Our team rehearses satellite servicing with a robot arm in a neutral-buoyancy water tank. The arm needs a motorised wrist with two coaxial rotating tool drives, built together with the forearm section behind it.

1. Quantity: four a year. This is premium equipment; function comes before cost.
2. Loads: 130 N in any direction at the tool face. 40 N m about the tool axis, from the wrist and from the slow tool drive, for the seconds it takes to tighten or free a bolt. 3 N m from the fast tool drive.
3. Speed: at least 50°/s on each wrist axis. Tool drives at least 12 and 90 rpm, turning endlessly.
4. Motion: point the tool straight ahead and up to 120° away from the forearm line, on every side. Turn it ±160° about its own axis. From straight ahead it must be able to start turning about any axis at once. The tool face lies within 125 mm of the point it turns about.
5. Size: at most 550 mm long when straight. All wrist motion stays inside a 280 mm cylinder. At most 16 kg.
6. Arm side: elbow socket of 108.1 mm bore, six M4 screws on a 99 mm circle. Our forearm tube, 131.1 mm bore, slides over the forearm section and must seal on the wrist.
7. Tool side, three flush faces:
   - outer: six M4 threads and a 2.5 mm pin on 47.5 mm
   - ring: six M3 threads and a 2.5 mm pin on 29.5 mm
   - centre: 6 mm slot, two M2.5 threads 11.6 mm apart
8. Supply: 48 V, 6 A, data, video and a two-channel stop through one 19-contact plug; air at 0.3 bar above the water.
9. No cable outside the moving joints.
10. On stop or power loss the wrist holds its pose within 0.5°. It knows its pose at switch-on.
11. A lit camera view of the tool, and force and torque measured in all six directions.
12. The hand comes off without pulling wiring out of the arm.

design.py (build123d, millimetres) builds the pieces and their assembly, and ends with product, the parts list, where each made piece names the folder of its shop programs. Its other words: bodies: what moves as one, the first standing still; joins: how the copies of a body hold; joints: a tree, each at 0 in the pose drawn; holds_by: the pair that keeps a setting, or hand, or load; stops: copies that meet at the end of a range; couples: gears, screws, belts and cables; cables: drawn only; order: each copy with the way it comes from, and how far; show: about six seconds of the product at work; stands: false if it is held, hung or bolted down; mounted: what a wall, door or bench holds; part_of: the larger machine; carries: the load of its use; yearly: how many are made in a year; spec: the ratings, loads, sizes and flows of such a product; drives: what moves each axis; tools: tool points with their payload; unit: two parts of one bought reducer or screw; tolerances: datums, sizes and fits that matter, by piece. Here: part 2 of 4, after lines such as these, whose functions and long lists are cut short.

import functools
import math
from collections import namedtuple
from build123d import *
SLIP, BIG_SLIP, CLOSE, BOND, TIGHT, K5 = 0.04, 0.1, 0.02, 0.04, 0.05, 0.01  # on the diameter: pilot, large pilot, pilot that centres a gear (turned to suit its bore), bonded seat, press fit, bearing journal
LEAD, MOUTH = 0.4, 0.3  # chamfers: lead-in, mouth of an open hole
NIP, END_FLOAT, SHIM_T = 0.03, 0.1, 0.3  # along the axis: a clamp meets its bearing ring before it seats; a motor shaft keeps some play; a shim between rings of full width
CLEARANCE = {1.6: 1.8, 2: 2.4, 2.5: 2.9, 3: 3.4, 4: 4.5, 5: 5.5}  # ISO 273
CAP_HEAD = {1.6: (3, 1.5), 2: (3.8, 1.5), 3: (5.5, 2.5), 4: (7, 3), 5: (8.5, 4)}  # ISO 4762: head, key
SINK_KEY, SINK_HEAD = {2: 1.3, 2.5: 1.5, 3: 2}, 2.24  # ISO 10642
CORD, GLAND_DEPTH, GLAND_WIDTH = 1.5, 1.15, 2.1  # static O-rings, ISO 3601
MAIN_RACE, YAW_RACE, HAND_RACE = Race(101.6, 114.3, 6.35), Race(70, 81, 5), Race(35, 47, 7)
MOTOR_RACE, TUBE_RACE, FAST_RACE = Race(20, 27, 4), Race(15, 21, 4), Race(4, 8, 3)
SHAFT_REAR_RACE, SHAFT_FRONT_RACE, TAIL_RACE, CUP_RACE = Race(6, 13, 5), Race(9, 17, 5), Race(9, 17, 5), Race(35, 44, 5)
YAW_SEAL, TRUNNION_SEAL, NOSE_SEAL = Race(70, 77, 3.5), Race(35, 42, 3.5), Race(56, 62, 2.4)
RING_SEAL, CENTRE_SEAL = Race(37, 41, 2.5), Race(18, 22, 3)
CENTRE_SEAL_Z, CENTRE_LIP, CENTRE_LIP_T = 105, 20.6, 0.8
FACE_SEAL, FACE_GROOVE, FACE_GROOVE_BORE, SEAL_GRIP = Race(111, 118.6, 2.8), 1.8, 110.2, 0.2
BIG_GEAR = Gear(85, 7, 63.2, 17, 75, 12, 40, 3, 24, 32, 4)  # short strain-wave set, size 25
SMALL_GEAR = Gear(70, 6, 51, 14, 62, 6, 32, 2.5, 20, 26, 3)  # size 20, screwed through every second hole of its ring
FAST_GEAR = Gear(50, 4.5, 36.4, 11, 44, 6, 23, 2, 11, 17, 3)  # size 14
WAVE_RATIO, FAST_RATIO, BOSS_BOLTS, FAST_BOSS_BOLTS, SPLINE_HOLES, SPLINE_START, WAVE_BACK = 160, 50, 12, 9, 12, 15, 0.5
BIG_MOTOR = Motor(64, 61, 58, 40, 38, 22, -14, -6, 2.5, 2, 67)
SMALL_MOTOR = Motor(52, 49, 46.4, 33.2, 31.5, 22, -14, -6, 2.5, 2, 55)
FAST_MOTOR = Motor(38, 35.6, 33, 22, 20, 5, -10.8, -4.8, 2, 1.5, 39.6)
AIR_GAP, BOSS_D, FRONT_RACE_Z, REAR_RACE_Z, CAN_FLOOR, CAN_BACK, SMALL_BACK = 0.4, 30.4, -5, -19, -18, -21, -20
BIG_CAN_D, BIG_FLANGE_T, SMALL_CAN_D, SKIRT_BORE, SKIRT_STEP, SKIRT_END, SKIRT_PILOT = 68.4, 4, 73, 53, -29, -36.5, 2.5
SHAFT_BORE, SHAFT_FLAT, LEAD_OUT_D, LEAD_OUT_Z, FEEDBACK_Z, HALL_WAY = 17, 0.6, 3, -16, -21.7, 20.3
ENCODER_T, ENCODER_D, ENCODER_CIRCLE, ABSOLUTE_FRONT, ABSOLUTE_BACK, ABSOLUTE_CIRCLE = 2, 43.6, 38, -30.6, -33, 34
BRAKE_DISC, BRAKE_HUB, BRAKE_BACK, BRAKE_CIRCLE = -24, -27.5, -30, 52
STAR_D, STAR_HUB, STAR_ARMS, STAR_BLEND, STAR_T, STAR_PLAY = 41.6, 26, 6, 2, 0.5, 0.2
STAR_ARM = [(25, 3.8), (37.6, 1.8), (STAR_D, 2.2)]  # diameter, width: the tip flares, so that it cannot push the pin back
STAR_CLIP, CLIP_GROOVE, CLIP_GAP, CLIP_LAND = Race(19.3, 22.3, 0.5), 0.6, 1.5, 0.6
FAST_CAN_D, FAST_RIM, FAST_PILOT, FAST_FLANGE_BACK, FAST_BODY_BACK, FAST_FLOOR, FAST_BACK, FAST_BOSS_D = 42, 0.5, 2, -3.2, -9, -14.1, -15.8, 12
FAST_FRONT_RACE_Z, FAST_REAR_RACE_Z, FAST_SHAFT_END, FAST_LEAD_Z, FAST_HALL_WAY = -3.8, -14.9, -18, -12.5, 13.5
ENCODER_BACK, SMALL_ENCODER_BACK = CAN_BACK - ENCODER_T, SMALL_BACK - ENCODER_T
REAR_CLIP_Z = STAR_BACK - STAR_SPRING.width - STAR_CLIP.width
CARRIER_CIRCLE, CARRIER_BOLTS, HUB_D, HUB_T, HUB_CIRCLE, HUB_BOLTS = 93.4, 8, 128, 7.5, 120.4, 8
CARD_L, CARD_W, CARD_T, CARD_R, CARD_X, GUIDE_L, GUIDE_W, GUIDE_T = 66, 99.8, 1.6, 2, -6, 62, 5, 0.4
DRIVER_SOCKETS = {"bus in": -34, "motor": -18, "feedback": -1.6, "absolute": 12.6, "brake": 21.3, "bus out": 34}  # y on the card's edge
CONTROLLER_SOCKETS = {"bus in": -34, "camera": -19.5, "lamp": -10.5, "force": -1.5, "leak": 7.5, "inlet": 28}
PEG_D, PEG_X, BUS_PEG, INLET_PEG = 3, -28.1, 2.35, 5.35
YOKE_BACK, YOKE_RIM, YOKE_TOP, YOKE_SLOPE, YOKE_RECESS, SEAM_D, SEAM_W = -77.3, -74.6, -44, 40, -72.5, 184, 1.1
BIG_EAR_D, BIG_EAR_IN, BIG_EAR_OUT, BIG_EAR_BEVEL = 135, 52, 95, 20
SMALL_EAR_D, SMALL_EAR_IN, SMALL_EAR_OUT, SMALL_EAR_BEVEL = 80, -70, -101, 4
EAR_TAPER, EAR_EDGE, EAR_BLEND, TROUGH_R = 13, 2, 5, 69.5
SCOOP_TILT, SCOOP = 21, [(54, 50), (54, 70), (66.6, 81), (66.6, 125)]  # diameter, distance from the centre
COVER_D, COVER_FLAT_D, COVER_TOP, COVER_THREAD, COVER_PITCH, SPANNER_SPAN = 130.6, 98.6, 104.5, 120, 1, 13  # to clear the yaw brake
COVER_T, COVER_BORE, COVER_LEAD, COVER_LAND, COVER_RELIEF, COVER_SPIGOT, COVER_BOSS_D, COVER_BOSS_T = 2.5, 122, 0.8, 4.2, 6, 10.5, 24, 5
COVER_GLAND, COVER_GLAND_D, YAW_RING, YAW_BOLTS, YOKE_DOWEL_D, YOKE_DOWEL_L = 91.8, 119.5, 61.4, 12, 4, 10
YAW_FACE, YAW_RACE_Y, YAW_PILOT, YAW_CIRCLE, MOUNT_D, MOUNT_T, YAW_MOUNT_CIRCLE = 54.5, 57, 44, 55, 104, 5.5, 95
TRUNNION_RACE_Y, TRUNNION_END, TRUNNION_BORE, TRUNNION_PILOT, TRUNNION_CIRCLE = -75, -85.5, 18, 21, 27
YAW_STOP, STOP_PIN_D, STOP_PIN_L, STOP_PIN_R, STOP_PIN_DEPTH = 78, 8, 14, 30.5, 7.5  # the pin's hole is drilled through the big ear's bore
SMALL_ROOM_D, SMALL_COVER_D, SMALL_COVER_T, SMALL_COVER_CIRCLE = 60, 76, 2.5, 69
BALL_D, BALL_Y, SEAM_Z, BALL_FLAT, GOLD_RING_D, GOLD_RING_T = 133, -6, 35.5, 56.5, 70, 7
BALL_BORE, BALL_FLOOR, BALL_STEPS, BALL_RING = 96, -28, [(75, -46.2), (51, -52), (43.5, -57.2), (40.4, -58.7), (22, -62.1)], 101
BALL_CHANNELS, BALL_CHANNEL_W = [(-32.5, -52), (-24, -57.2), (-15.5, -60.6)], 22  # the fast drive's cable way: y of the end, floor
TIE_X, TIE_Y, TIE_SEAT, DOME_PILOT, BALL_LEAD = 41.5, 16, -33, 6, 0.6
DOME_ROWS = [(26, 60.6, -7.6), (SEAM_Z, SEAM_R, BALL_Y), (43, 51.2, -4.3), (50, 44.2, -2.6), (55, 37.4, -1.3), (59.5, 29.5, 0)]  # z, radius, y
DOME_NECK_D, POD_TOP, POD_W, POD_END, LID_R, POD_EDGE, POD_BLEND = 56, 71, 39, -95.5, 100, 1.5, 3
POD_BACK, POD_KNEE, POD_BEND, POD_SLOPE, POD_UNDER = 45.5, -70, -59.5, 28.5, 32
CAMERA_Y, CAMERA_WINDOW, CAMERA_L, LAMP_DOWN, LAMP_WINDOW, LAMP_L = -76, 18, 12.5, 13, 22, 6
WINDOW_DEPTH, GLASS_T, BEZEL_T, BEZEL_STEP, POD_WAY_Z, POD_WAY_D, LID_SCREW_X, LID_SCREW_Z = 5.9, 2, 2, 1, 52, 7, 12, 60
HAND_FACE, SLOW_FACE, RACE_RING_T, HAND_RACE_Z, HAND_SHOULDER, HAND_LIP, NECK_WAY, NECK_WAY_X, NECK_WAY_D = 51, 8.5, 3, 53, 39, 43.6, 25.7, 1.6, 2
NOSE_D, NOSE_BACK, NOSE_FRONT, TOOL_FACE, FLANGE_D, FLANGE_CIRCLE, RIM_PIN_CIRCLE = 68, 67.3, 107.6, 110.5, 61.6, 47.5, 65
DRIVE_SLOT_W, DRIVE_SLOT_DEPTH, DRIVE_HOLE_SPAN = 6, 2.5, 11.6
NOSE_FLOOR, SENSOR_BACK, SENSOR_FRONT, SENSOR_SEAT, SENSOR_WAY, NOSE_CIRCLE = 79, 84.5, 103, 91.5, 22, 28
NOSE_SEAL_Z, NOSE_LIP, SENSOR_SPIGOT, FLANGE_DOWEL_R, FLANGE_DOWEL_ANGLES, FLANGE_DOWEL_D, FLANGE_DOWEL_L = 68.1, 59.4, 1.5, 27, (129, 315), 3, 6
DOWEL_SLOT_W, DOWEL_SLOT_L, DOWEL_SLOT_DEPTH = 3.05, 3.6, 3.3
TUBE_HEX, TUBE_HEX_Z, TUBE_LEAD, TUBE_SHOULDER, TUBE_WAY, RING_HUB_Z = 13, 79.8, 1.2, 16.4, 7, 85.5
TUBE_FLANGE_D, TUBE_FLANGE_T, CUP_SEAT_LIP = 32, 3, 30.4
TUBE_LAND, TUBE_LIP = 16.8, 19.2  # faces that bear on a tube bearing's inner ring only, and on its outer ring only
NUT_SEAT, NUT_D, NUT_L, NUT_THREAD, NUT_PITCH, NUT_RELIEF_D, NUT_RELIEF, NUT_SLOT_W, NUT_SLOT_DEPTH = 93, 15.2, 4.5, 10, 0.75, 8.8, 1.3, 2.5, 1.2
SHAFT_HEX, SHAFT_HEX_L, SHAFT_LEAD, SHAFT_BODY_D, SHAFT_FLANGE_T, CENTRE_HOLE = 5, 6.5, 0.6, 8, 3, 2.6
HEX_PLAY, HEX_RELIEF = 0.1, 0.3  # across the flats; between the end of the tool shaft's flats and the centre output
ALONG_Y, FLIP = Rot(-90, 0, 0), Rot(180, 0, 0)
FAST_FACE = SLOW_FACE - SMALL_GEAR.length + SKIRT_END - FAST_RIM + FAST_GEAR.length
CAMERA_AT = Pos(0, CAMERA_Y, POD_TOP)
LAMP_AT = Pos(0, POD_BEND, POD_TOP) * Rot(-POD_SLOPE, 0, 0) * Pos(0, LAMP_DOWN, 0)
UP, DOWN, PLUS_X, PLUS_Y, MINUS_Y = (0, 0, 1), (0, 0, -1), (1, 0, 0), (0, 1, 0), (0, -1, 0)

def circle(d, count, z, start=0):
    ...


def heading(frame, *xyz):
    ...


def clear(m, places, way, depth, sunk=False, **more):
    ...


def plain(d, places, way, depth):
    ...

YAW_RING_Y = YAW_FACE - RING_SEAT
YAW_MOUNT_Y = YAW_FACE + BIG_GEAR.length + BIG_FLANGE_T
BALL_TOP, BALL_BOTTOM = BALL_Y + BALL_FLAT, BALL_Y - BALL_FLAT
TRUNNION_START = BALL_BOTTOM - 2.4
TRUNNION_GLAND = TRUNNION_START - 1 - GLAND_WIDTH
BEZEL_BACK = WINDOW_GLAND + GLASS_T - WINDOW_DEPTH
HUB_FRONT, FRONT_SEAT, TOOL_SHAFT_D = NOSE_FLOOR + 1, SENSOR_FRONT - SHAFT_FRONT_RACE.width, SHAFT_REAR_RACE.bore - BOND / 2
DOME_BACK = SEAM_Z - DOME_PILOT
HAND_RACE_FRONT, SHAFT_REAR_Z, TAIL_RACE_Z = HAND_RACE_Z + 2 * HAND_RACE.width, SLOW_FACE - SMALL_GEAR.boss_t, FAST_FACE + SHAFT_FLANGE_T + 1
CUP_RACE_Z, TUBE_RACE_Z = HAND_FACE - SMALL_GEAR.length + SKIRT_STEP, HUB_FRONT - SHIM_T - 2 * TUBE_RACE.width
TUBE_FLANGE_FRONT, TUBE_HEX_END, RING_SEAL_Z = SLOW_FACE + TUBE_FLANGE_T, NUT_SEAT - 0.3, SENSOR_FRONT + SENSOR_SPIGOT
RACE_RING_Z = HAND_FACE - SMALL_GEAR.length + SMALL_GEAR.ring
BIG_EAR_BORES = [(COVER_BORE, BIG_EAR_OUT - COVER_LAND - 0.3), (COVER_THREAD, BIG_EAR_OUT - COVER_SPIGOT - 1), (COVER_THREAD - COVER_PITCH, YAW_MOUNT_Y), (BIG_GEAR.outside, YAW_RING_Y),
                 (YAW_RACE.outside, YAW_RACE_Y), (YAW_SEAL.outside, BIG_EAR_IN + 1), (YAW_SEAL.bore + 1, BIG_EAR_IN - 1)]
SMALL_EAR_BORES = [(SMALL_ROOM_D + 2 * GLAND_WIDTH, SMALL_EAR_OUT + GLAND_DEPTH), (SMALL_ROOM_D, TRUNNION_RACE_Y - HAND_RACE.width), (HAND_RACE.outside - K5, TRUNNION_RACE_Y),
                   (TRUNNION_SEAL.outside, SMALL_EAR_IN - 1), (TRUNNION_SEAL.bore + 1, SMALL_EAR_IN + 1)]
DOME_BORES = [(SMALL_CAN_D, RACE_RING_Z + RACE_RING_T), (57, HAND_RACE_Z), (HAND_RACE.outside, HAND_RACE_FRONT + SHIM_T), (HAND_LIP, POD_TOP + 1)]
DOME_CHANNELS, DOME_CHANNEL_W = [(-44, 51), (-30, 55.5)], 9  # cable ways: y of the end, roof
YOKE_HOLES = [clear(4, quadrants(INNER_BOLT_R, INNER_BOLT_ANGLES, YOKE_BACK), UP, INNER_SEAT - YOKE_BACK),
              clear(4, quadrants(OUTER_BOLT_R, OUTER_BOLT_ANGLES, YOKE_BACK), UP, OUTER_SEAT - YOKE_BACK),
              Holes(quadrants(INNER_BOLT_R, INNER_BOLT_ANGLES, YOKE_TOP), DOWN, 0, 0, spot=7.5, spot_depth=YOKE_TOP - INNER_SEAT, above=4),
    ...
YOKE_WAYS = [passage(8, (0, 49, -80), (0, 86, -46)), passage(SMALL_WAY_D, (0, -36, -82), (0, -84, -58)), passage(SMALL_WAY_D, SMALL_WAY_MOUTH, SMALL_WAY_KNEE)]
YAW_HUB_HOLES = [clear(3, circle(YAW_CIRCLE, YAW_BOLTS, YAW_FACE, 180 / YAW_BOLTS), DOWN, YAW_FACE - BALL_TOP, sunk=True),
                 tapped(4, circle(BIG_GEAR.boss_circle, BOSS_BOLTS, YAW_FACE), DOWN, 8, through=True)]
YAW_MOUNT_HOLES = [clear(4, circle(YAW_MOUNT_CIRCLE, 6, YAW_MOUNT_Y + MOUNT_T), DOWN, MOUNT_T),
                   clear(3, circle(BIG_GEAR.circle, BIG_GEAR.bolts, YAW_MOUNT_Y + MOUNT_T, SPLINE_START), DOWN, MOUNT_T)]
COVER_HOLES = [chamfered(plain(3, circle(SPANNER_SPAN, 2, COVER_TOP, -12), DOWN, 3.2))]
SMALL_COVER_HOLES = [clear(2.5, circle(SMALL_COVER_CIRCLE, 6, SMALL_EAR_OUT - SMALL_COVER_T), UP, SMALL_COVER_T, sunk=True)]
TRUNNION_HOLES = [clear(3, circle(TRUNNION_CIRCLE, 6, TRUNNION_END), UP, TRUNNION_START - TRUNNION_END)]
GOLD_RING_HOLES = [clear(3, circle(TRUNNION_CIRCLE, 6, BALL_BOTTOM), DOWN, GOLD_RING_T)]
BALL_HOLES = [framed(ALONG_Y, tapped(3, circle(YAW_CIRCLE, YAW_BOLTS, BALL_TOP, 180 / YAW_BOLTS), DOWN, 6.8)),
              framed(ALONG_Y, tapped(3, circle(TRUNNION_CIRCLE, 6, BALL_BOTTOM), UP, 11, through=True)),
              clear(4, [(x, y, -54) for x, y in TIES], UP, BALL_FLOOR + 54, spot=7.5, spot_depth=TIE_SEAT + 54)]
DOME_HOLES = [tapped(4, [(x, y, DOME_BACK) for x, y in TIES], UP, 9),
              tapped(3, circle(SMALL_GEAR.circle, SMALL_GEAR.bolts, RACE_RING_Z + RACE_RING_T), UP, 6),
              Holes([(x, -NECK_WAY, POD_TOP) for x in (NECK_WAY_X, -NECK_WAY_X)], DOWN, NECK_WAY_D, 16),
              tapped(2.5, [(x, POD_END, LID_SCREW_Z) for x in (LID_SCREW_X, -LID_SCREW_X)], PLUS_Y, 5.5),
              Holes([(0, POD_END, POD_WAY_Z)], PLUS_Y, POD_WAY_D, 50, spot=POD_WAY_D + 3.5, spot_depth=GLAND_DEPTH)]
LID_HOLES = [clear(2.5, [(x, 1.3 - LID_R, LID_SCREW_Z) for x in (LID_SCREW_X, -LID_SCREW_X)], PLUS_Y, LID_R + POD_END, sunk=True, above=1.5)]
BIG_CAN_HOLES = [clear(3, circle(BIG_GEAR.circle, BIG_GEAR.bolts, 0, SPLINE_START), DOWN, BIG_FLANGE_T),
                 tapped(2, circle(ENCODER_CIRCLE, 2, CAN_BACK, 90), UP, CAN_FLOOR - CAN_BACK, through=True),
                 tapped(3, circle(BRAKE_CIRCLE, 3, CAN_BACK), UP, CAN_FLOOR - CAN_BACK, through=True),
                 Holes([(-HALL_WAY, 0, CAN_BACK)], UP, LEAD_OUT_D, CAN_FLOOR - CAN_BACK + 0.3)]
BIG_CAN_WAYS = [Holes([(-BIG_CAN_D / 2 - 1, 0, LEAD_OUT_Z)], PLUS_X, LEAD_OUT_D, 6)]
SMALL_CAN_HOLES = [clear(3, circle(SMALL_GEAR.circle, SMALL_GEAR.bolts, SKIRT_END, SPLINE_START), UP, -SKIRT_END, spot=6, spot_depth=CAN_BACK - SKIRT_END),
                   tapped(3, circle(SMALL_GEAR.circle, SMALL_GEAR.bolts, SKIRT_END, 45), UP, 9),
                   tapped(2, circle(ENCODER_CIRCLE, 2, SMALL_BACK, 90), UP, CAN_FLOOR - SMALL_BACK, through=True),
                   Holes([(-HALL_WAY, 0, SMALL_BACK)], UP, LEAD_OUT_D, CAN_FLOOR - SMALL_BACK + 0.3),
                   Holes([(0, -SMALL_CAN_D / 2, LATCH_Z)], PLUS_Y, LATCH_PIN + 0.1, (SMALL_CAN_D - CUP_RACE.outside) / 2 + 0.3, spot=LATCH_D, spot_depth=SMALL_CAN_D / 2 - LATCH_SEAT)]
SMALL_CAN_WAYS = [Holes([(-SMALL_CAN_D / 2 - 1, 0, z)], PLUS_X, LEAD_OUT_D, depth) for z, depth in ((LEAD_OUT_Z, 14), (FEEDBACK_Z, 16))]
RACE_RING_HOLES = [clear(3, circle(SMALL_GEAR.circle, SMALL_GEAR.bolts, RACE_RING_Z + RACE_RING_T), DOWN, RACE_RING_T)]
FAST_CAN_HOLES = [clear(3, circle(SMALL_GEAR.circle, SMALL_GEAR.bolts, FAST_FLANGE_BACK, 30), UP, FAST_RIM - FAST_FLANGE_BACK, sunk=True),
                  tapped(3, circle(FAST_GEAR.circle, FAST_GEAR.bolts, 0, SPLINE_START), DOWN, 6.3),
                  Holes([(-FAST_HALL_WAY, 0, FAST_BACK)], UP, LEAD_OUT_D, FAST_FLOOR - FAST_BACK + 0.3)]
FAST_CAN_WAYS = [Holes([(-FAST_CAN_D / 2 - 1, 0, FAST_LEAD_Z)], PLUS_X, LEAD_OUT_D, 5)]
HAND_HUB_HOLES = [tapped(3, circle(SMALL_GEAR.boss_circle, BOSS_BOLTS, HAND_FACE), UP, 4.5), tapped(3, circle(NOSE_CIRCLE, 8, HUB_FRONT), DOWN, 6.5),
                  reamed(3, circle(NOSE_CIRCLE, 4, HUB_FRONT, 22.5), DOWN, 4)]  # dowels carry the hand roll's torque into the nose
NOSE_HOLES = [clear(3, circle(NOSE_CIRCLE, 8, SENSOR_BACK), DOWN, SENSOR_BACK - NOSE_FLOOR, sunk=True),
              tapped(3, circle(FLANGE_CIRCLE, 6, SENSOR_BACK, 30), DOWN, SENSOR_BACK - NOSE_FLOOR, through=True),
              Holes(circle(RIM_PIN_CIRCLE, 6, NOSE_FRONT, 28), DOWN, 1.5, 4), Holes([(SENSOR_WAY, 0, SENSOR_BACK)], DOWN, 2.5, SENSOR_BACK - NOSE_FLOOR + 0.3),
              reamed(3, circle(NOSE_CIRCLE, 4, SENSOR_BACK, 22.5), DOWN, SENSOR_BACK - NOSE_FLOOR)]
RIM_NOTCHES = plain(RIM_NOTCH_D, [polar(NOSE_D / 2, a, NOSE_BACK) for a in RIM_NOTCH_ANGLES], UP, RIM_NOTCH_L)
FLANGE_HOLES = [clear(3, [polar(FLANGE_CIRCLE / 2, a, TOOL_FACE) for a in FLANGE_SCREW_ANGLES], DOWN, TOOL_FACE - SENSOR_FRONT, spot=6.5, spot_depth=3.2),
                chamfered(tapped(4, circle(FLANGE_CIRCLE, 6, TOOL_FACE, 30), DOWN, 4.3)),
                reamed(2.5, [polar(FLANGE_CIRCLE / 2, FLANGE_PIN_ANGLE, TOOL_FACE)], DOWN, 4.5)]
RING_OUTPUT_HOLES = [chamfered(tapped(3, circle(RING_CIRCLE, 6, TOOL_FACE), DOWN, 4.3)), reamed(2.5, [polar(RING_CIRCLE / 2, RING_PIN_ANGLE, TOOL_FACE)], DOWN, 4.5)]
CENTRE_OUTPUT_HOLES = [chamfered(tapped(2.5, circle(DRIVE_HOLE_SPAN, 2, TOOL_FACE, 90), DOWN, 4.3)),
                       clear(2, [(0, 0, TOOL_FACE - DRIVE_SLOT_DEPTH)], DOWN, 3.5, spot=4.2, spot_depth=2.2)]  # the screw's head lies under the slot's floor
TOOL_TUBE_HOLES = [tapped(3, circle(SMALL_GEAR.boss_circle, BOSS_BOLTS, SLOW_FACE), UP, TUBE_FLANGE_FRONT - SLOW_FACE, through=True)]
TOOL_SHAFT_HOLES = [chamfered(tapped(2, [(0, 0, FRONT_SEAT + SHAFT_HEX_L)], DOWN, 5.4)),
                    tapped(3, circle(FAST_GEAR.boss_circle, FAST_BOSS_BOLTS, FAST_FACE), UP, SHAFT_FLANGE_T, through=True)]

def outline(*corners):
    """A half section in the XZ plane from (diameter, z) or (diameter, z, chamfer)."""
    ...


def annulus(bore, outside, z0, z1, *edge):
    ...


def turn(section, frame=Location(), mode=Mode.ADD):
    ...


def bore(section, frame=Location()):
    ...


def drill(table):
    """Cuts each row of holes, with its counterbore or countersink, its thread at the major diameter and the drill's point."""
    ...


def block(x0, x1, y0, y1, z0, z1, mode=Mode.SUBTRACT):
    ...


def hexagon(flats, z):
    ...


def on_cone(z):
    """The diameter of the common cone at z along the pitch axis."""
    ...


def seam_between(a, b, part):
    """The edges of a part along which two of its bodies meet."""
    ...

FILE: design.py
# ---------------------------------------------------------------- yoke and yaw
def ear(d, inner, outer, bevel):
    """An ear about the yaw axis: its section runs round the tip and down both flanks, which close in toward the base."""
    section = Rot(0, -EAR_TAPER, 0) * ALONG_Y * Rot(0, 0, 180) * outline((0, inner), (d, inner, bevel), (d, outer), (0, outer))
    section = section.fillet_2d(EAR_EDGE, [v for v in section.vertices() if abs(v.X) > 1])
    down = heading(Rot(0, -EAR_TAPER, 0), *DOWN)
    with BuildPart() as flank:
        extrude(section, amount=110, dir=down)
        split(bisect_by=Plane.YZ, keep=Keep.BOTTOM)
    with BuildPart() as lug:
        revolve(section, Axis.Y, 180 + 2 * EAR_TAPER)
        add([flank.part, flank.part.mirror(Plane.YZ)])
    return lug.part


@functools.cache
def yoke_skin():
    slope = math.tan(math.radians(YOKE_SLOPE))
    ears = [ear(BIG_EAR_D, BIG_EAR_IN, BIG_EAR_OUT, BIG_EAR_BEVEL), ear(SMALL_EAR_D, SMALL_EAR_IN, SMALL_EAR_OUT, SMALL_EAR_BEVEL)]
    with BuildPart() as base:
        turn(outline((0, YOKE_TOP), *[(on_cone(YOKE_RIM) + 2 * (YOKE_RIM - z) / slope, z) for z in (YOKE_TOP, YOKE_BACK - 60)], (0, YOKE_BACK - 60)))
        fillet(base.edges().sort_by(Axis.Z)[-1], EAR_EDGE)
    with BuildPart() as skin:
        add([base.part, *ears])
        for lug in ears:
            fillet(seam_between(base.part, lug, skin.part), EAR_BLEND)
        turn(outline((0, YOKE_BACK), (on_cone(YOKE_BACK), YOKE_BACK), (on_cone(BIG_EAR_D), BIG_EAR_D), (0, BIG_EAR_D)), mode=Mode.INTERSECT)
        split(bisect_by=Plane.XZ.offset(-BIG_EAR_OUT))
        with BuildPart(mode=Mode.SUBTRACT):
            with Locations((0, BALL_Y, 0)):
                Sphere(TROUGH_R)
            split(bisect_by=Plane.XY.offset(YOKE_TOP + EAR_BLEND), keep=Keep.BOTTOM)
        for side in (1, -1):
            bore(outline((0, SCOOP[0][1]), *SCOOP, (0, SCOOP[-1][1])), Rot(0, side * (90 + SCOOP_TILT), 0) * Rot(0, 0, 90 + side * 90))
    return skin.part


def make_yoke():
    with BuildPart() as yoke:
        add(yoke_skin())
        bore(annulus(SEAM_D, on_cone(0), YOKE_BACK, YOKE_BACK + SEAM_W))
        bore(annulus(0, HUB_D, YOKE_BACK, YOKE_RECESS))
        bore(annulus(0, HUB_D + 2 * GLAND_WIDTH, YOKE_BACK, YOKE_BACK + GLAND_DEPTH))
        for d, y in BIG_EAR_BORES:
            bore(annulus(0, d, y, BIG_EAR_OUT), ALONG_Y)
        bore(outline((0, BIG_EAR_OUT), (COVER_BORE + 2 * COVER_LEAD, BIG_EAR_OUT), (COVER_BORE, BIG_EAR_OUT - COVER_LEAD), (0, BIG_EAR_OUT - COVER_LEAD)), ALONG_Y)
        for d, y in SMALL_EAR_BORES:
            bore(annulus(0, d, SMALL_EAR_OUT, y), ALONG_Y)
        drill(YOKE_HOLES + YOKE_WAYS)
    return yoke.part


def make_ear_cover():
    """Screwed in with a pin spanner. Its greased O-ring seals in the ear's bore, so the thread has nothing to squeeze; a boss backs the spanner's holes."""
    back, step, run_out = (BIG_EAR_OUT - depth for depth in (COVER_SPIGOT, COVER_LAND, COVER_RELIEF))
    land, relief, room, boss = COVER_BORE - BIG_SLIP, COVER_THREAD - 1.6, COVER_FLAT_D - 2, COVER_TOP - COVER_BOSS_T
    with BuildPart() as cover:
        turn(outline((0, COVER_TOP), (COVER_FLAT_D, COVER_TOP), (COVER_D, BIG_EAR_OUT + 0.6), (COVER_D, BIG_EAR_OUT), (land, BIG_EAR_OUT), (land, step, 0.3), (relief, step),
                     (relief, run_out), (COVER_THREAD, run_out), (COVER_THREAD, back, 0.7), (COVER_THREAD - 7, back, LEAD), (COVER_THREAD - 7, BIG_EAR_OUT + 2), (room, boss), (0, boss)))
        bore(annulus(COVER_BOSS_D, room, boss, COVER_TOP - COVER_T))
        bore(annulus(COVER_GLAND_D, COVER_BORE, COVER_GLAND, COVER_GLAND + GLAND_WIDTH))
        drill(COVER_HOLES)
    return cover.part


def make_small_cover():
    top = SMALL_EAR_OUT - SMALL_COVER_T
    with BuildPart() as cover:
        turn(outline((0, top), (SMALL_COVER_D, top, 0.3), (SMALL_COVER_D, SMALL_EAR_OUT), (SMALL_ROOM_D - SLIP, SMALL_EAR_OUT),
                     (SMALL_ROOM_D - SLIP, SMALL_EAR_OUT + 2.2, LEAD), (0, SMALL_EAR_OUT + 2.2)))
        drill(SMALL_COVER_HOLES)
    return cover.part


def make_yaw_hub():
    journal, race_out, cup = YAW_RACE.bore + 2 * K5, YAW_RACE_Y + YAW_RACE.width, BIG_GEAR.cup + 1.8
    with BuildPart() as hub:
        turn(outline((BIG_GEAR.bore, YAW_FACE - 8, LEAD), (YAW_PILOT - SLIP, YAW_FACE - 8, LEAD), (YAW_PILOT - SLIP, BALL_TOP), (journal, BALL_TOP, 0.8), (journal, race_out),
                     (YAW_RACE.bore + 3.4, race_out), (YAW_RACE.bore + 3.4, race_out + 2, 0.3), (cup, race_out + 2, LEAD), (cup, YAW_FACE), (BIG_GEAR.bore, YAW_FACE, LEAD)))
        drill(YAW_HUB_HOLES)
    return hub.part


def make_yaw_pilot():
    """Pressed into the yaw hub to centre the flexspline."""
    head, pilot = BIG_GEAR.bore + TIGHT, BIG_GEAR.bore - CLOSE
    with BuildPart() as bush:
        turn(outline((SHAFT_BORE, YAW_FACE - 8, 0.3), (head, YAW_FACE - 8, LEAD), (head, YAW_FACE - 0.5), (pilot, YAW_FACE), (pilot, YAW_FACE + BIG_GEAR.boss_t, LEAD),
                     (SHAFT_BORE, YAW_FACE + BIG_GEAR.boss_t, 0.3)))
    return bush.part


def make_yaw_spacer():
    with BuildPart() as spacer:
        turn(annulus(YAW_RACE.outside - 3.6, YAW_RACE.outside - SLIP, YAW_RACE_Y + YAW_RACE.width + SHIM_T - NIP, YAW_RING_Y, 0.3))
    return spacer.part


def make_yaw_mount():
    with BuildPart() as mount:
        turn(annulus(BIG_CAN_D + 0.1, MOUNT_D, YAW_MOUNT_Y, YAW_MOUNT_Y + MOUNT_T, 0.3))
        drill(YAW_MOUNT_HOLES)
    return mount.part


def make_trunnion():
    """The shim under its head takes up the ball's end play between the ears."""
    journal, race_out = HAND_RACE.bore + K5, TRUNNION_RACE_Y - HAND_RACE.width - SHIM_T
    with BuildPart() as trunnion:
        turn(outline((TRUNNION_BORE, TRUNNION_END, 1.5), (HAND_SHOULDER - BOND, TRUNNION_END, 0.3), (HAND_SHOULDER - BOND, race_out), (journal, race_out),
                     (journal, TRUNNION_RACE_Y), (HAND_RACE.bore - SLIP, TRUNNION_RACE_Y + 0.4), (HAND_RACE.bore - SLIP, TRUNNION_START, LEAD), (TRUNNION_BORE, TRUNNION_START, LEAD)))
        bore(annulus(HAND_RACE.bore - 2 * GLAND_DEPTH, HAND_SHOULDER, TRUNNION_GLAND, TRUNNION_GLAND + GLAND_WIDTH))
        drill(TRUNNION_HOLES)
    return trunnion.part


def make_trunnion_ring():
    """The ends of its gap meet the pin in the small ear, and so end the yaw."""
    back, pilot = BALL_BOTTOM - GOLD_RING_T, TRUNNION_PILOT + TIGHT
    half, floor = YAW_STOP + math.degrees(math.asin(STOP_PIN_D / 2 / STOP_PIN_R)), STOP_PIN_R - STOP_PIN_D / 2 - 0.5
    with BuildPart() as ring:
        turn(outline((TRUNNION_BORE, BALL_BOTTOM + 4, 0.3), (pilot, BALL_BOTTOM + 4, LEAD), (pilot, BALL_BOTTOM), (GOLD_RING_D, BALL_BOTTOM, 0.8), (GOLD_RING_D, back, 0.8),
                     (HAND_RACE.bore, back, 0.3), (HAND_RACE.bore, TRUNNION_START), (TRUNNION_BORE, TRUNNION_START, 0.3)))
        revolve(Rot(0, 0, 90 - half) * annulus(2 * floor, GOLD_RING_D + 2, back - 1, BALL_BOTTOM + 1), Axis.Z, 2 * half, mode=Mode.SUBTRACT)
        fillet([e for e in ring.edges().filter_by(Axis.Z) if abs(math.hypot((e @ 0.5).X, (e @ 0.5).Y) - floor) < 0.01], 2)
        drill(GOLD_RING_HOLES)
    return ring.part


# ---------------------------------------------------------------- hand
def make_hand_ball():
    centre = Pos(0, BALL_Y, 0)
    with BuildPart() as ball:
        with Locations(centre):
            Sphere(BALL_D / 2)
        block(-BALL_D, BALL_D, BALL_BOTTOM, BALL_TOP, -BALL_D, SEAM_Z, Mode.INTERSECT)
        bore(outline((0, SEAM_Z), (BALL_BORE + 2 * BALL_LEAD, SEAM_Z), (BALL_BORE, SEAM_Z - BALL_LEAD), (BALL_BORE, BALL_FLOOR), (0, BALL_FLOOR)), centre)
        bore(annulus(BALL_RING, BALL_RING + 2 * GLAND_WIDTH, SEAM_Z - GLAND_DEPTH, SEAM_Z), centre)
        for width, z in BALL_STEPS:
            with BuildSketch(Plane.XY.offset(z)):
                SlotCenterPoint((0, BALL_Y), (0, 0), width)
            extrude(amount=-z, mode=Mode.SUBTRACT)
        for y, z in BALL_CHANNELS:
            with BuildSketch(Plane.XY.offset(z)):
                SlotCenterPoint((0, y / 2), (0, y), BALL_CHANNEL_W)
            extrude(amount=-z, mode=Mode.SUBTRACT)
        bore(annulus(0, YAW_PILOT, 0, BALL_TOP), ALONG_Y)
        bore(annulus(YAW_RING, YAW_RING + 2 * GLAND_WIDTH, BALL_TOP - GLAND_DEPTH, BALL_TOP), ALONG_Y)
        bore(annulus(0, TRUNNION_PILOT, BALL_BOTTOM, 0), ALONG_Y)
        bore(annulus(YAW_PILOT, YAW_PILOT + 2 * GLAND_WIDTH, BALL_BOTTOM, BALL_BOTTOM + GLAND_DEPTH), ALONG_Y)
        drill(BALL_HOLES)
    return ball.part


@functools.cache
def dome_skin():
    """The dome leans from the ball's centre to the nose's axis; the camera pod grows out of it."""
    root, foot = -12, -42
    with BuildPart() as cap:
        for z, r, y in DOME_ROWS:
            with BuildSketch(Plane((0, y, z), x_dir=PLUS_Y)):
                Circle(r)
        loft()
    with BuildPart() as pod:
        with BuildSketch(Plane.YZ) as side:
            Polygon((root, POD_TOP - (root - POD_BEND) * math.tan(math.radians(POD_SLOPE))), (POD_BEND, POD_TOP), (POD_END, POD_TOP), (POD_END, POD_BACK),
                    (POD_KNEE, POD_BACK), (foot, POD_BACK - (foot - POD_KNEE) * math.tan(math.radians(POD_UNDER))), align=None)
            fillet([v for v in side.vertices() if abs(v.X - POD_KNEE) < 0.01 or abs(v.X - POD_BEND) < 0.01], POD_BLEND + 1)
        extrude(amount=POD_W / 2, both=True)
        fillet([e for e in pod.edges() if abs((e @ 0.5).X) > 1 and POD_END + 1 < (e @ 0.5).Y < (root + foot) / 2 - 1], POD_EDGE)
    with BuildPart() as skin:
        add([cap.part, pod.part])
        fillet(seam_between(cap.part, pod.part, skin.part), POD_BLEND)
        split(bisect_by=Plane.XY.offset(SEAM_Z))
        turn(outline((0, SEAM_Z), (DOME_NECK_D, SEAM_Z), (DOME_NECK_D, POD_TOP, LEAD), (0, POD_TOP)))
        turn(outline((0, DOME_BACK), (BALL_BORE - SLIP, DOME_BACK, LEAD), (BALL_BORE - SLIP, SEAM_Z), (0, SEAM_Z)), Pos(0, BALL_Y, 0))
    return skin.part


def make_hand_dome():
    with BuildPart() as dome:
        add(dome_skin())
        for d, z in DOME_BORES:
            bore(annulus(0, d, DOME_BACK, z))
        for y, z in DOME_CHANNELS:
            with BuildSketch(Plane.XY.offset(DOME_BACK)):
                SlotCenterPoint((0, y / 2), (0, y), DOME_CHANNEL_W)
            extrude(amount=z - DOME_BACK, mode=Mode.SUBTRACT)
        for frame, window, length in ((CAMERA_AT, CAMERA_WINDOW, CAMERA_L), (LAMP_AT, LAMP_WINDOW, LAMP_L)):
            bore(annulus(0, window + BEZEL_STEP, BEZEL_BACK, 3), frame)
            bore(annulus(0, window, -WINDOW_DEPTH, 0), frame)
            bore(annulus(0, window - 4, -WINDOW_DEPTH - length, 0), frame)
        drill(DOME_HOLES)
    return dome.part


def make_pod_lid():
    with BuildPart() as lid:
        with BuildSketch(Plane((0, POD_END, (POD_TOP + POD_BACK) / 2), x_dir=PLUS_X, z_dir=MINUS_Y)):
            RectangleRounded(POD_W, POD_TOP - POD_BACK, POD_EDGE)
        extrude(amount=LID_R + POD_END + 1)
        turn(annulus(0, 2 * LID_R, POD_BACK - 1, POD_TOP + 1), mode=Mode.INTERSECT)
        drill(LID_HOLES)
    return lid.part


def bezel(window):
    """Pressed in with retaining compound, down to the shoulder that sets the squeeze of the window's O-ring."""
    d, front = window + BEZEL_STEP + TIGHT, BEZEL_BACK + BEZEL_T
    with BuildPart() as ring:
        turn(outline((window - 4.4, BEZEL_BACK), (d, BEZEL_BACK, 0.3), (d, front), (window - 4.4, front, 1)))
    return ring.part


def make_camera_bezel():
    return bezel(CAMERA_WINDOW)


def make_lamp_bezel():
    return bezel(LAMP_WINDOW)


def make_race_ring():
    """Seats the hand roll's circular spline and clamps the outer races of the hand bearings."""
    top, step, cup = RACE_RING_Z + RACE_RING_T, DOME_BORES[1][0] - 0.4, SMALL_GEAR.cup + 2
    with BuildPart() as ring:
        turn(outline((cup, RACE_RING_Z, LEAD), (SMALL_CAN_D - SLIP, RACE_RING_Z, 0.3), (SMALL_CAN_D - SLIP, top, LEAD), (step, top), (step, HAND_RACE_Z - 0.3, 0.3),
                     (HAND_RACE.outside - 0.2, HAND_RACE_Z - 0.3), (HAND_RACE.outside - 0.2, HAND_RACE_Z + NIP), (HAND_LIP, HAND_RACE_Z + NIP), (HAND_LIP, HAND_FACE - 0.2), (cup, HAND_FACE - 0.2)))
        drill(RACE_RING_HOLES)
    return ring.part


def make_hand_hub():
    journal, pilot, front, back = HAND_RACE.bore + K5, SMALL_GEAR.bore - CLOSE, HUB_FRONT, HAND_FACE - SMALL_GEAR.boss_t
    with BuildPart() as hub:
        turn(outline((SHAFT_BORE, back, LEAD), (pilot, back, LEAD), (pilot, HAND_FACE), (HAND_SHOULDER, HAND_FACE, 0.3), (HAND_SHOULDER, HAND_RACE_Z), (journal, HAND_RACE_Z),
                     (journal, HAND_RACE_FRONT - 0.4), (HAND_RACE.bore - SLIP, HAND_RACE_FRONT), (HAND_RACE.bore - SLIP, front, LEAD), (TUBE_RACE.outside, front, 0.3),
                     (TUBE_RACE.outside, TUBE_RACE_Z), (TUBE_LIP, TUBE_RACE_Z), (TUBE_LIP, HAND_RACE_Z + 8), (SHAFT_BORE, HAND_RACE_Z + 6)))
        drill(HAND_HUB_HOLES)
    return hub.part


def make_hand_spacer():
    with BuildPart() as spacer:
        turn(annulus(HAND_RACE.bore, HAND_SHOULDER - BOND, HAND_RACE_FRONT + SHIM_T - NIP, NOSE_FLOOR, 0.3))
    return spacer.part

def make_nose_sleeve():
    """Its seal lies in a closed groove, so that neither air nor water can push it out."""
    room = FLANGE_D + 0.4
    with BuildPart() as sleeve:
        turn(outline((NOSE_LIP, NOSE_BACK, 0.3), (NOSE_D, NOSE_BACK, LEAD), (NOSE_D, NOSE_FRONT, 0.3), (room, NOSE_FRONT, 0.3), (room, SENSOR_BACK + 1.5),
                     (60, SENSOR_BACK + 1.5, 0.3), (60, SENSOR_BACK), (TUBE_LIP, SENSOR_BACK, 0.3), (TUBE_LIP, HUB_FRONT), (HAND_RACE.bore, HUB_FRONT),
                     (HAND_RACE.bore, NOSE_FLOOR, 0.3), (NOSE_LIP, NOSE_FLOOR)))
        bore(annulus(NOSE_SEAL.bore, NOSE_SEAL.outside, NOSE_SEAL_Z, NOSE_SEAL_Z + NOSE_SEAL.width))
        drill([*NOSE_HOLES, RIM_NOTCHES])
    return sleeve.part


def make_tool_flange():
    """The force sensor's spigot enters the seal's bore and centres it. The sensor's two dowels stand in radial slots, so that they carry the hand roll's torque only."""
    way, seal_front = RING_SEAL.bore + 0.8, RING_SEAL_Z + RING_SEAL.width
    with BuildPart() as flange:
        turn(outline((RING_SEAL.outside, SENSOR_FRONT, 0.3), (FLANGE_D, SENSOR_FRONT, 0.3), (FLANGE_D, TOOL_FACE, 0.6), (way, TOOL_FACE, 0.3), (way, seal_front), (RING_SEAL.outside, seal_front)))
        bore(annulus(FLANGE_D + 0.4 - 2 * GLAND_DEPTH, NOSE_D, SENSOR_FRONT + 1.5, SENSOR_FRONT + 1.5 + GLAND_WIDTH))
        with BuildSketch(Plane.XY.offset(SENSOR_FRONT)):
            with Locations([Rot(0, 0, a) * Pos(FLANGE_DOWEL_R, 0) for a in FLANGE_DOWEL_ANGLES]):
                SlotOverall(DOWEL_SLOT_L, DOWEL_SLOT_W)
        extrude(amount=DOWEL_SLOT_DEPTH, mode=Mode.SUBTRACT)
        drill(FLANGE_HOLES)
    return flange.part


def make_ring_output():
    """The ring nut draws it down the tube's hexagon, until its collar clamps the inner rings of the tube's bearings. A lip keeps the centre seal in against the air inside."""
    hub, collar, way, room = 22, 18.6, TUBE_HEX - 1, NUT_D + 0.4
    seal_front = CENTRE_SEAL_Z + CENTRE_SEAL.width
    with BuildPart() as ring:
        turn(outline((way, HUB_FRONT), (TUBE_LAND, HUB_FRONT), (TUBE_LAND, HUB_FRONT + 0.5), (collar, HUB_FRONT + 0.5, 0.3), (collar, RING_HUB_Z), (hub, RING_HUB_Z, LEAD),
                     (hub, SENSOR_FRONT + 0.5), (RING_SEAL.bore, SENSOR_FRONT + 0.5, 0.3), (RING_SEAL.bore, TOOL_FACE, LEAD),
                     (CENTRE_SEAL.outside, TOOL_FACE, 0.3), (CENTRE_SEAL.outside, seal_front + CENTRE_LIP_T), (CENTRE_LIP, seal_front + CENTRE_LIP_T, 0.3), (CENTRE_LIP, seal_front),
                     (CENTRE_SEAL.outside, seal_front), (CENTRE_SEAL.outside, CENTRE_SEAL_Z), (CENTRE_SEAL.bore + 1, CENTRE_SEAL_Z), (CENTRE_SEAL.bore + 1, SENSOR_FRONT),
                     (SHAFT_FRONT_RACE.outside, SENSOR_FRONT, 0.3), (SHAFT_FRONT_RACE.outside, FRONT_SEAT), (room, FRONT_SEAT), (room, NUT_SEAT), (way, NUT_SEAT)))
        extrude(hexagon(TUBE_HEX, HUB_FRONT), amount=NUT_SEAT - HUB_FRONT, mode=Mode.SUBTRACT)
        drill(RING_OUTPUT_HOLES)
    return ring.part


def make_ring_nut():
    """Turned with a tubular key, once the centre output is out."""
    top = NUT_SEAT + NUT_L
    with BuildPart() as nut:
        turn(outline((NUT_THREAD, NUT_SEAT), (NUT_D, NUT_SEAT), (NUT_D, top, 0.3), (NUT_THREAD, top)))
        block(-NUT_D, NUT_D, -NUT_SLOT_W / 2, NUT_SLOT_W / 2, top - NUT_SLOT_DEPTH, top)
    return nut.part


def make_centre_output():
    """Its shank runs in the front bearing and takes the tool shaft's hexagon."""
    shank, shoulder = SHAFT_FRONT_RACE.bore + K5 / 2, SHAFT_FRONT_RACE.bore + 2
    with BuildPart() as output:
        turn(outline((0, FRONT_SEAT), (shank, FRONT_SEAT, 0.3), (shank, SENSOR_FRONT), (shoulder, SENSOR_FRONT), (shoulder, SENSOR_FRONT + 0.6),
                     (CENTRE_SEAL.bore, SENSOR_FRONT + 0.6, 0.6), (CENTRE_SEAL.bore, TOOL_FACE, 0.3), (0, TOOL_FACE)))
        block(-CENTRE_SEAL.bore, CENTRE_SEAL.bore, -DRIVE_SLOT_W / 2, DRIVE_SLOT_W / 2, TOOL_FACE - DRIVE_SLOT_DEPTH, TOOL_FACE)
        extrude(hexagon(SHAFT_HEX, FRONT_SEAT), amount=SHAFT_HEX_L, mode=Mode.SUBTRACT)
        drill(CENTRE_OUTPUT_HOLES)
    return output.part


def flats(across, z0, z1):
    """Mills a hexagon on a shaft's end."""
    extrude(hexagon(3 * across, z0) - hexagon(across - HEX_PLAY, z0), amount=z1 - z0, dir=UP, mode=Mode.SUBTRACT)


def tube_section():
    """The tool tube runs in two bearings behind the nose and, 65 further back, in one round its flange."""
    pilot, grip, journal, flange = SMALL_GEAR.bore - CLOSE, SHAFT_REAR_RACE.outside - K5, TUBE_RACE.bore + K5, TUBE_FLANGE_D - CLOSE
    seat = SHAFT_REAR_Z + SHAFT_REAR_RACE.width
    run_out, front = TUBE_HEX_END + NUT_RELIEF, NUT_SEAT + NUT_L
    return outline((grip, SHAFT_REAR_Z, 0.3), (pilot, SHAFT_REAR_Z, LEAD), (pilot, SLOW_FACE), (flange, SLOW_FACE, 0.3),
                   (flange, TUBE_FLANGE_FRONT, 0.3), (TUBE_SHOULDER, TUBE_FLANGE_FRONT), (TUBE_SHOULDER, TUBE_RACE_Z), (journal, TUBE_RACE_Z), (journal, TUBE_HEX_END, TUBE_LEAD),
                   (NUT_RELIEF_D, TUBE_HEX_END), (NUT_RELIEF_D, run_out), (NUT_THREAD, run_out), (NUT_THREAD, front, 0.5), (TUBE_WAY, front),
                   (TUBE_WAY, seat + 0.5), (11, seat + 0.5), (11, seat), (grip, seat))


def make_tool_tube():
    with BuildPart() as tube:
        turn(tube_section())
        flats(TUBE_HEX, TUBE_HEX_Z, TUBE_HEX_END)
        drill(TOOL_TUBE_HOLES)
    return tube.part


def make_cup_seat():
    """Carries the tool tube's rear bearing round the brake's slip clutch."""
    # A ring of its own on the tube's flange, as no tool can recess that face beside the tube
    journal, shoulder, race_front = CUP_RACE.bore + K5, CUP_RACE.bore + 1.6, CUP_RACE_Z + CUP_RACE.width
    with BuildPart() as seat:
        turn(outline((TUBE_FLANGE_D, SLOW_FACE, 0.3), (journal, SLOW_FACE, 0.3), (journal, race_front), (shoulder, race_front), (shoulder, race_front + 0.5),
                     (CUP_SEAT_LIP, race_front + 0.5, 0.3), (CUP_SEAT_LIP, TUBE_FLANGE_FRONT), (TUBE_FLANGE_D, TUBE_FLANGE_FRONT)))
    return seat.part


def shaft_section(stock=0):
    """The tool shaft, with that much on the diameter of its two ground journals. The fast flexspline is bolted to its flange."""
    back, flange_front, front, shoulder = FAST_FACE - FAST_GEAR.boss_t, FAST_FACE + SHAFT_FLANGE_T, FRONT_SEAT + SHAFT_HEX_L, SHAFT_REAR_Z - END_FLOAT
    pilot, tail, d, tail_front = FAST_GEAR.bore - CLOSE, TAIL_RACE.bore + K5 / 2 + stock, TOOL_SHAFT_D + stock, TAIL_RACE_Z + TAIL_RACE.width
    return outline((0, back + CENTRE_HOLE / 2), (CENTRE_HOLE, back), (pilot, back, 0.3), (pilot, FAST_FACE), (FAST_GEAR.boss, FAST_FACE, 0.3), (FAST_GEAR.boss, flange_front, 0.3),
                   (TAIL_RACE.bore + 2, flange_front), (TAIL_RACE.bore + 2, TAIL_RACE_Z), (tail, TAIL_RACE_Z), (tail, tail_front - stock), (SHAFT_BODY_D, tail_front + 1),
                   (SHAFT_BODY_D, shoulder), (d, shoulder), (d, front, SHAFT_LEAD + stock / 2), (0, front))


def make_tool_shaft():
    """The centre screw draws the centre output onto its tip, and onto nothing else."""
    with BuildPart() as shaft:
        turn(shaft_section())
        flats(SHAFT_HEX, FRONT_SEAT - HEX_RELIEF, FRONT_SEAT + SHAFT_HEX_L)
        drill(TOOL_SHAFT_HOLES)
    return shaft.part


# ---------------------------------------------------------------- motor cans, plates and shafts
def can_inside(motor, race, race_z, back):
    """The corners of a can's seats for plate, stator and rear bearing, from front to back."""
    boss, floor = race_z + race.width, race_z - END_FLOAT
    return ((motor.lip, 0, 0.3), (motor.lip, -motor.plate), (motor.outside, -motor.plate, LEAD), (motor.outside, motor.back), (motor.shoulder, motor.back), (motor.shoulder, boss),
            (race.outside, boss, 0.3), (race.outside, floor), (race_lip(race), floor), (race_lip(race), back))


def race_lip(race):
    """The bore of a shoulder that touches the outer ring only."""
    return round(race.outside - 0.3 * (race.outside - race.bore), 1)


def make_big_can():
    flange = BIG_GEAR.outside - CLOSE
    with BuildPart() as can:
        turn(outline(*can_inside(BIG_MOTOR, MOTOR_RACE, REAR_RACE_Z, CAN_BACK), (BIG_CAN_D, CAN_BACK, LEAD), (BIG_CAN_D, -BIG_FLANGE_T), (flange, -BIG_FLANGE_T, LEAD), (flange, 0, 0.3)))
        bore(annulus(BOSS_D, BIG_MOTOR.shoulder, CAN_FLOOR, BIG_MOTOR.back))
        drill(BIG_CAN_HOLES + BIG_CAN_WAYS)
    return can.part


def make_small_can():
    """Its skirt carries the next drive of the stack; the hand roll's also holds the tool tube's rear bearing and the brake's solenoid."""
    d, ring = SMALL_CAN_D - SLIP, SMALL_GEAR.outside
    with BuildPart() as can:
        turn(outline(*can_inside(SMALL_MOTOR, MOTOR_RACE, REAR_RACE_Z, SMALL_BACK), (CUP_RACE.outside, SMALL_BACK), (CUP_RACE.outside, SKIRT_STEP, LEAD), (SKIRT_BORE, SKIRT_STEP),
                     (SKIRT_BORE, SKIRT_END, 0.3), (ring, SKIRT_END), (ring, SKIRT_END - SKIRT_PILOT, 0.3), (d, SKIRT_END - SKIRT_PILOT, 0.3), (d, SKIRT_PILOT, 0.3),
                     (ring, SKIRT_PILOT, 0.3), (ring, 0)))
        bore(annulus(BOSS_D, SMALL_MOTOR.shoulder, CAN_FLOOR, SMALL_MOTOR.back))
        drill(SMALL_CAN_HOLES + SMALL_CAN_WAYS)
    return can.part


def make_fast_can():
    """It carries the fast circular spline, and its flange closes the slow drive's skirt."""
    flange, ring, lip = SMALL_GEAR.outside - CLOSE, FAST_GEAR.outside, SKIRT_BORE - 0.4
    with BuildPart() as can:
        turn(outline(*can_inside(FAST_MOTOR, FAST_RACE, FAST_REAR_RACE_Z, FAST_BACK), (FAST_CAN_D, FAST_BACK, 2.5), (FAST_CAN_D, FAST_BODY_BACK), (ring, FAST_BODY_BACK, 0.3),
                     (ring, FAST_FLANGE_BACK), (flange, FAST_FLANGE_BACK, 0.3), (flange, FAST_RIM, LEAD), (lip, FAST_RIM), (lip, FAST_PILOT, 0.3), (ring, FAST_PILOT, 0.3), (ring, 0)))
        bore(annulus(FAST_BOSS_D, FAST_MOTOR.shoulder, FAST_FLOOR, FAST_MOTOR.back))
        drill(FAST_CAN_HOLES + FAST_CAN_WAYS)
    return can.part


def motor_plate(motor, race, race_z, boss):
    """Carries the front bearing; the circular spline holds it down, and its spigot clamps the stator against the can's shoulder."""
    outside, spigot = motor.lip - 0.2, motor.outside - CLOSE
    with BuildPart() as plate:
        turn(outline((race_lip(race), 0), (outside, 0, 0.3), (outside, -motor.plate), (spigot, -motor.plate), (spigot, motor.front, 0.3), (motor.shoulder, motor.front),
                     (motor.shoulder, race_z), (race.outside, race_z, 0.3), (race.outside, race_z + race.width), (race_lip(race), race_z + race.width)))
        bore(annulus(boss, motor.shoulder, motor.front, -motor.plate))
    return plate.part


def make_big_plate():
    return motor_plate(BIG_MOTOR, MOTOR_RACE, FRONT_RACE_Z, BOSS_D)


def make_small_plate():
    return motor_plate(SMALL_MOTOR, MOTOR_RACE, FRONT_RACE_Z, BOSS_D)


def make_fast_plate():
    return motor_plate(FAST_MOTOR, FAST_RACE, FAST_FRONT_RACE_Z, FAST_BOSS_D)


def motor_shaft(motor, race, rear_z, front_z, back, front, way, brake=None):
    """The rotor's seat stands between the two bearings. Flats drive the wave generator and, where there is one, the brake disc; each stops on its flat's end."""
    journal, end, seat, edge = race.bore + (K5 if way else K5 / 2), race.bore - CLOSE, motor.rotor_bore - BOND, [0.3] * bool(way)
    with BuildPart() as shaft:
        turn(outline((way, back, *edge), (end, back, 0.3), (end, rear_z - 0.4), (journal, rear_z), (journal, rear_z + race.width), (seat, rear_z + race.width), (seat, front_z),
                     (journal, front_z), (journal, front_z + race.width), (end, front_z + race.width + 0.4), (end, front, 0.3), (way, front, *edge)))
        block(race.bore / 2 - SHAFT_FLAT, race.bore, -race.bore, race.bore, WAVE_BACK, front)
        if brake:
            block(race.bore / 2 - SHAFT_FLAT, race.bore, -race.bore, race.bore, back, brake)
    return shaft.part


def make_big_shaft():
    return motor_shaft(BIG_MOTOR, MOTOR_RACE, REAR_RACE_Z, FRONT_RACE_Z, BRAKE_HUB, BIG_GEAR.ring, SHAFT_BORE, BRAKE_DISC)


def make_small_shaft():
    """Two grooves take the retaining rings between which the brake star and its spring lie."""
    with BuildPart() as shaft:
        add(motor_shaft(SMALL_MOTOR, MOTOR_RACE, REAR_RACE_Z, FRONT_RACE_Z, REAR_CLIP_Z - CLIP_LAND, SMALL_GEAR.ring, SHAFT_BORE))
        for z in (SMALL_ENCODER_BACK - CLIP_GROOVE, REAR_CLIP_Z):
            bore(annulus(STAR_CLIP.bore, STAR_CLIP.outside, z, z + CLIP_GROOVE))
    return shaft.part


def make_slow_shaft():
    """Its bore is the seat of the tool shaft's tail bearing."""
    return motor_shaft(SMALL_MOTOR, MOTOR_RACE, REAR_RACE_Z, FRONT_RACE_Z, SMALL_ENCODER_BACK, SMALL_GEAR.ring, TAIL_RACE.outside)


def make_fast_shaft():
    return motor_shaft(FAST_MOTOR, FAST_RACE, FAST_REAR_RACE_Z, FAST_FRONT_RACE_Z, FAST_SHAFT_END, FAST_GEAR.ring, 0)


def make_brake_star():
    """The hand roll's brake: without current, the solenoid's spring drops its pin between two arms. The arm gives, and the shaft slips in the star until the rotor stands."""
    flank = [(d / 2, width / 2) for d, width in STAR_ARM]
    with BuildPart() as star:
        with BuildSketch() as plan:
            Circle(STAR_HUB / 2)
            with PolarLocations(0, STAR_ARMS):
                Polygon(*[(x, -y) for x, y in flank], *reversed(flank), align=None)
            fillet([v for v in plan.vertices() if Vector(v).length < STAR_D / 2], STAR_BLEND)
            Circle((MOTOR_RACE.bore + STAR_PLAY) / 2, mode=Mode.SUBTRACT)
        extrude(amount=STAR_T)
    return star.part


def card(*pegs):
    with BuildPart() as board:
        with BuildSketch():
            RectangleRounded(CARD_L, CARD_W, CARD_R)
            with Locations([(PEG_X, y) for y in pegs]):  # for the pegs of the Micro-Fit 3.0 sockets
                Circle(PEG_D / 2, mode=Mode.SUBTRACT)
        extrude(amount=CARD_T)
    return board.part


def make_driver_card():
    return card(DRIVER_SOCKETS["motor"], *(DRIVER_SOCKETS[name] + side * BUS_PEG for name in ("bus in", "bus out") for side in (1, -1)))


def make_controller_card():
    return card(*(CONTROLLER_SOCKETS[name] + side * peg for name, peg in (("bus in", BUS_PEG), ("inlet", INLET_PEG)) for side in (1, -1)))


# ---------------------------------------------------------------- bought parts
# Screws, pins, O-rings, bearings and strain-wave sets have catalogue sizes. Motors, brakes, encoders, sensors, slip ring, plugs, shims and moving seals
# are units of the usual kinds, ordered in the sizes that the housings leave
def turned(*sections, holes=()):
    with BuildPart() as part:
        for section in sections:
            turn(section)
        drill(holes)
    return part.part


@functools.cache
def make_cap_screw(m, length):
    head, key = CAP_HEAD[m]
    with BuildPart() as screw:
        turn(outline((0, -length), (m, -length, 0.12 * m), (m, 0), (head, 0), (head, m, 0.09 * m), (0, m)))
        extrude(hexagon(key, 0.45 * m), amount=m, mode=Mode.SUBTRACT)
    return screw.part


@functools.cache
def make_sunk_screw(m, length):
    with BuildPart() as screw:
        turn(outline((0, -length), (m, -length, 0.1 * m), (m, (1 - SINK_HEAD) * m / 2), (SINK_HEAD * m, 0), (0, 0)))
        extrude(hexagon(SINK_KEY[m], -0.45 * m), amount=m, mode=Mode.SUBTRACT)
    return screw.part


def make_dowel(d, length):
    return turned(outline((0, 0), (d, 0, d / 10), (d, length, d / 10), (0, length)))


def make_o_ring(inside, cord=CORD):
    with BuildPart() as ring:
        Torus((inside + cord) / 2, cord / 2)
    return ring.part


def make_grommet(hole, length):
    return turned(annulus(hole - 0.9, 1.03 * hole, 0, length))


def make_shim(ring):
    return turned(annulus(ring.bore, ring.outside, 0, ring.width))


def make_inner_ring(race):
    land, edge = race.bore + 0.32 * (race.outside - race.bore), min(0.3, 0.05 * race.width)
    return turned(outline((race.bore, 0, edge), (land, 0), (land, race.width), (race.bore, race.width, edge)))


def make_outer_ring(race):
    """With the balls and shields, which stand back from the faces."""
    shield, ring = race.bore + 0.32 * (race.outside - race.bore) + 0.06, race.outside - 0.32 * (race.outside - race.bore)
    edge = min(0.3, 0.05 * race.width)
    return turned(outline((ring, 0), (race.outside, 0, edge), (race.outside, race.width, edge), (ring, race.width)), annulus(shield, ring, 0.3, race.width - 0.3))


def make_lip_seal(seal):
    """Double-acting: one lip faces the water and one the air inside, and the pressure on its side closes each."""
    wall, w, outside, lip = (seal.outside - seal.bore) / 3, seal.width, seal.outside + SEAL_GRIP, seal.bore - SEAL_GRIP
    half = [(outside - wall, 0), (outside - wall, 0.4 * w), (seal.bore + 1.2 * wall, 0.4 * w), (seal.bore + 0.5 * wall, 0), (lip, 0.12 * w)]
    return turned(outline((outside, 0, 0.3), *half, (seal.bore + 0.6 * wall, w / 2), *[(d, w - z) for d, z in reversed(half)], (outside, w)))


def make_face_seal():
    """Two thin lips lean apart on a foot, one toward the water and one toward the air inside; only their tips touch, and bend."""
    inside, outside, foot, top = FACE_SEAL.bore, FACE_SEAL.outside + SEAL_GRIP, 1.1, FACE_SEAL.width
    middle = (inside + outside) / 2
    lip = [(1.3, foot), (3.5, top - 0.3), (3.1, top)]
    return turned(outline((inside, 0), (outside, 0), (outside, foot), *[(middle + off, z) for off, z in lip], (middle, foot + 0.2),
                          *[(middle - off, z) for off, z in reversed(lip)], (inside, foot)))


def make_stator(motor):
    return turned(annulus(motor.bore, motor.outside - BOND, motor.back, motor.front), annulus(motor.turns_in, motor.turns_out, motor.back - motor.turns, motor.front + motor.turns))


def make_rotor(motor):
    return turned(annulus(motor.rotor_bore, motor.bore - 2 * AIR_GAP, motor.back - 0.5, motor.front + 0.5))


def keyed(section, d, z0, z1):
    """A hub whose bore has a flat, for the flat on its shaft."""
    with BuildPart() as hub:
        turn(section)
        with BuildSketch(Plane.XY.offset(z0)):
            Circle(d / 2)
            split(bisect_by=Plane.YZ.offset(d / 2 - SHAFT_FLAT + 0.02), keep=Keep.BOTTOM)
        extrude(amount=z1 - z0, mode=Mode.SUBTRACT)
    return hub.part


def make_wave_generator(gear, race=MOTOR_RACE):
    d, top = gear.cup - 1.5, gear.ring - 0.3
    return keyed(outline((0, WAVE_BACK), (d, WAVE_BACK), (d, top), (d - 3, top), (d - 3, top - 1), (d - 12, top - 1), (d - 12, top), (0, top)), race.bore, 0, gear.ring)


def make_flexspline(gear, bolts=BOSS_BOLTS):
    floor = gear.length - 1
    return turned(outline((gear.cup, WAVE_BACK), (gear.cup, floor), (gear.boss, floor), (gear.boss, gear.length), (gear.bore, gear.length), (gear.bore, gear.length - gear.boss_t),
                          (gear.boss, gear.length - gear.boss_t), (gear.boss, floor - 0.6), (gear.cup - 1.2, floor - 0.6), (gear.cup - 1.2, WAVE_BACK)),
                  holes=[plain(CLEARANCE[gear.screw], circle(gear.boss_circle, bolts, gear.length), DOWN, gear.boss_t)])


def make_circular_spline(gear, hole=CLEARANCE[3], count=SPLINE_HOLES):
    return turned(annulus(gear.cup + 0.3, gear.outside - CLOSE, 0, gear.ring, 0.3), holes=[plain(hole, circle(gear.circle, count, 0, SPLINE_START), UP, gear.ring)])


def make_encoder_disc():
    return turned(annulus(MOTOR_RACE.bore, 30, ENCODER_BACK, CAN_BACK - 0.4))


def make_encoder_head():
    """The stator's Hall and thermistor leads end on its board, and go on in its cable."""
    return turned(annulus(30.6, ENCODER_D, ENCODER_BACK, CAN_BACK), holes=[clear(2, circle(ENCODER_CIRCLE, 2, ENCODER_BACK, 90), UP, 3, sunk=True)])
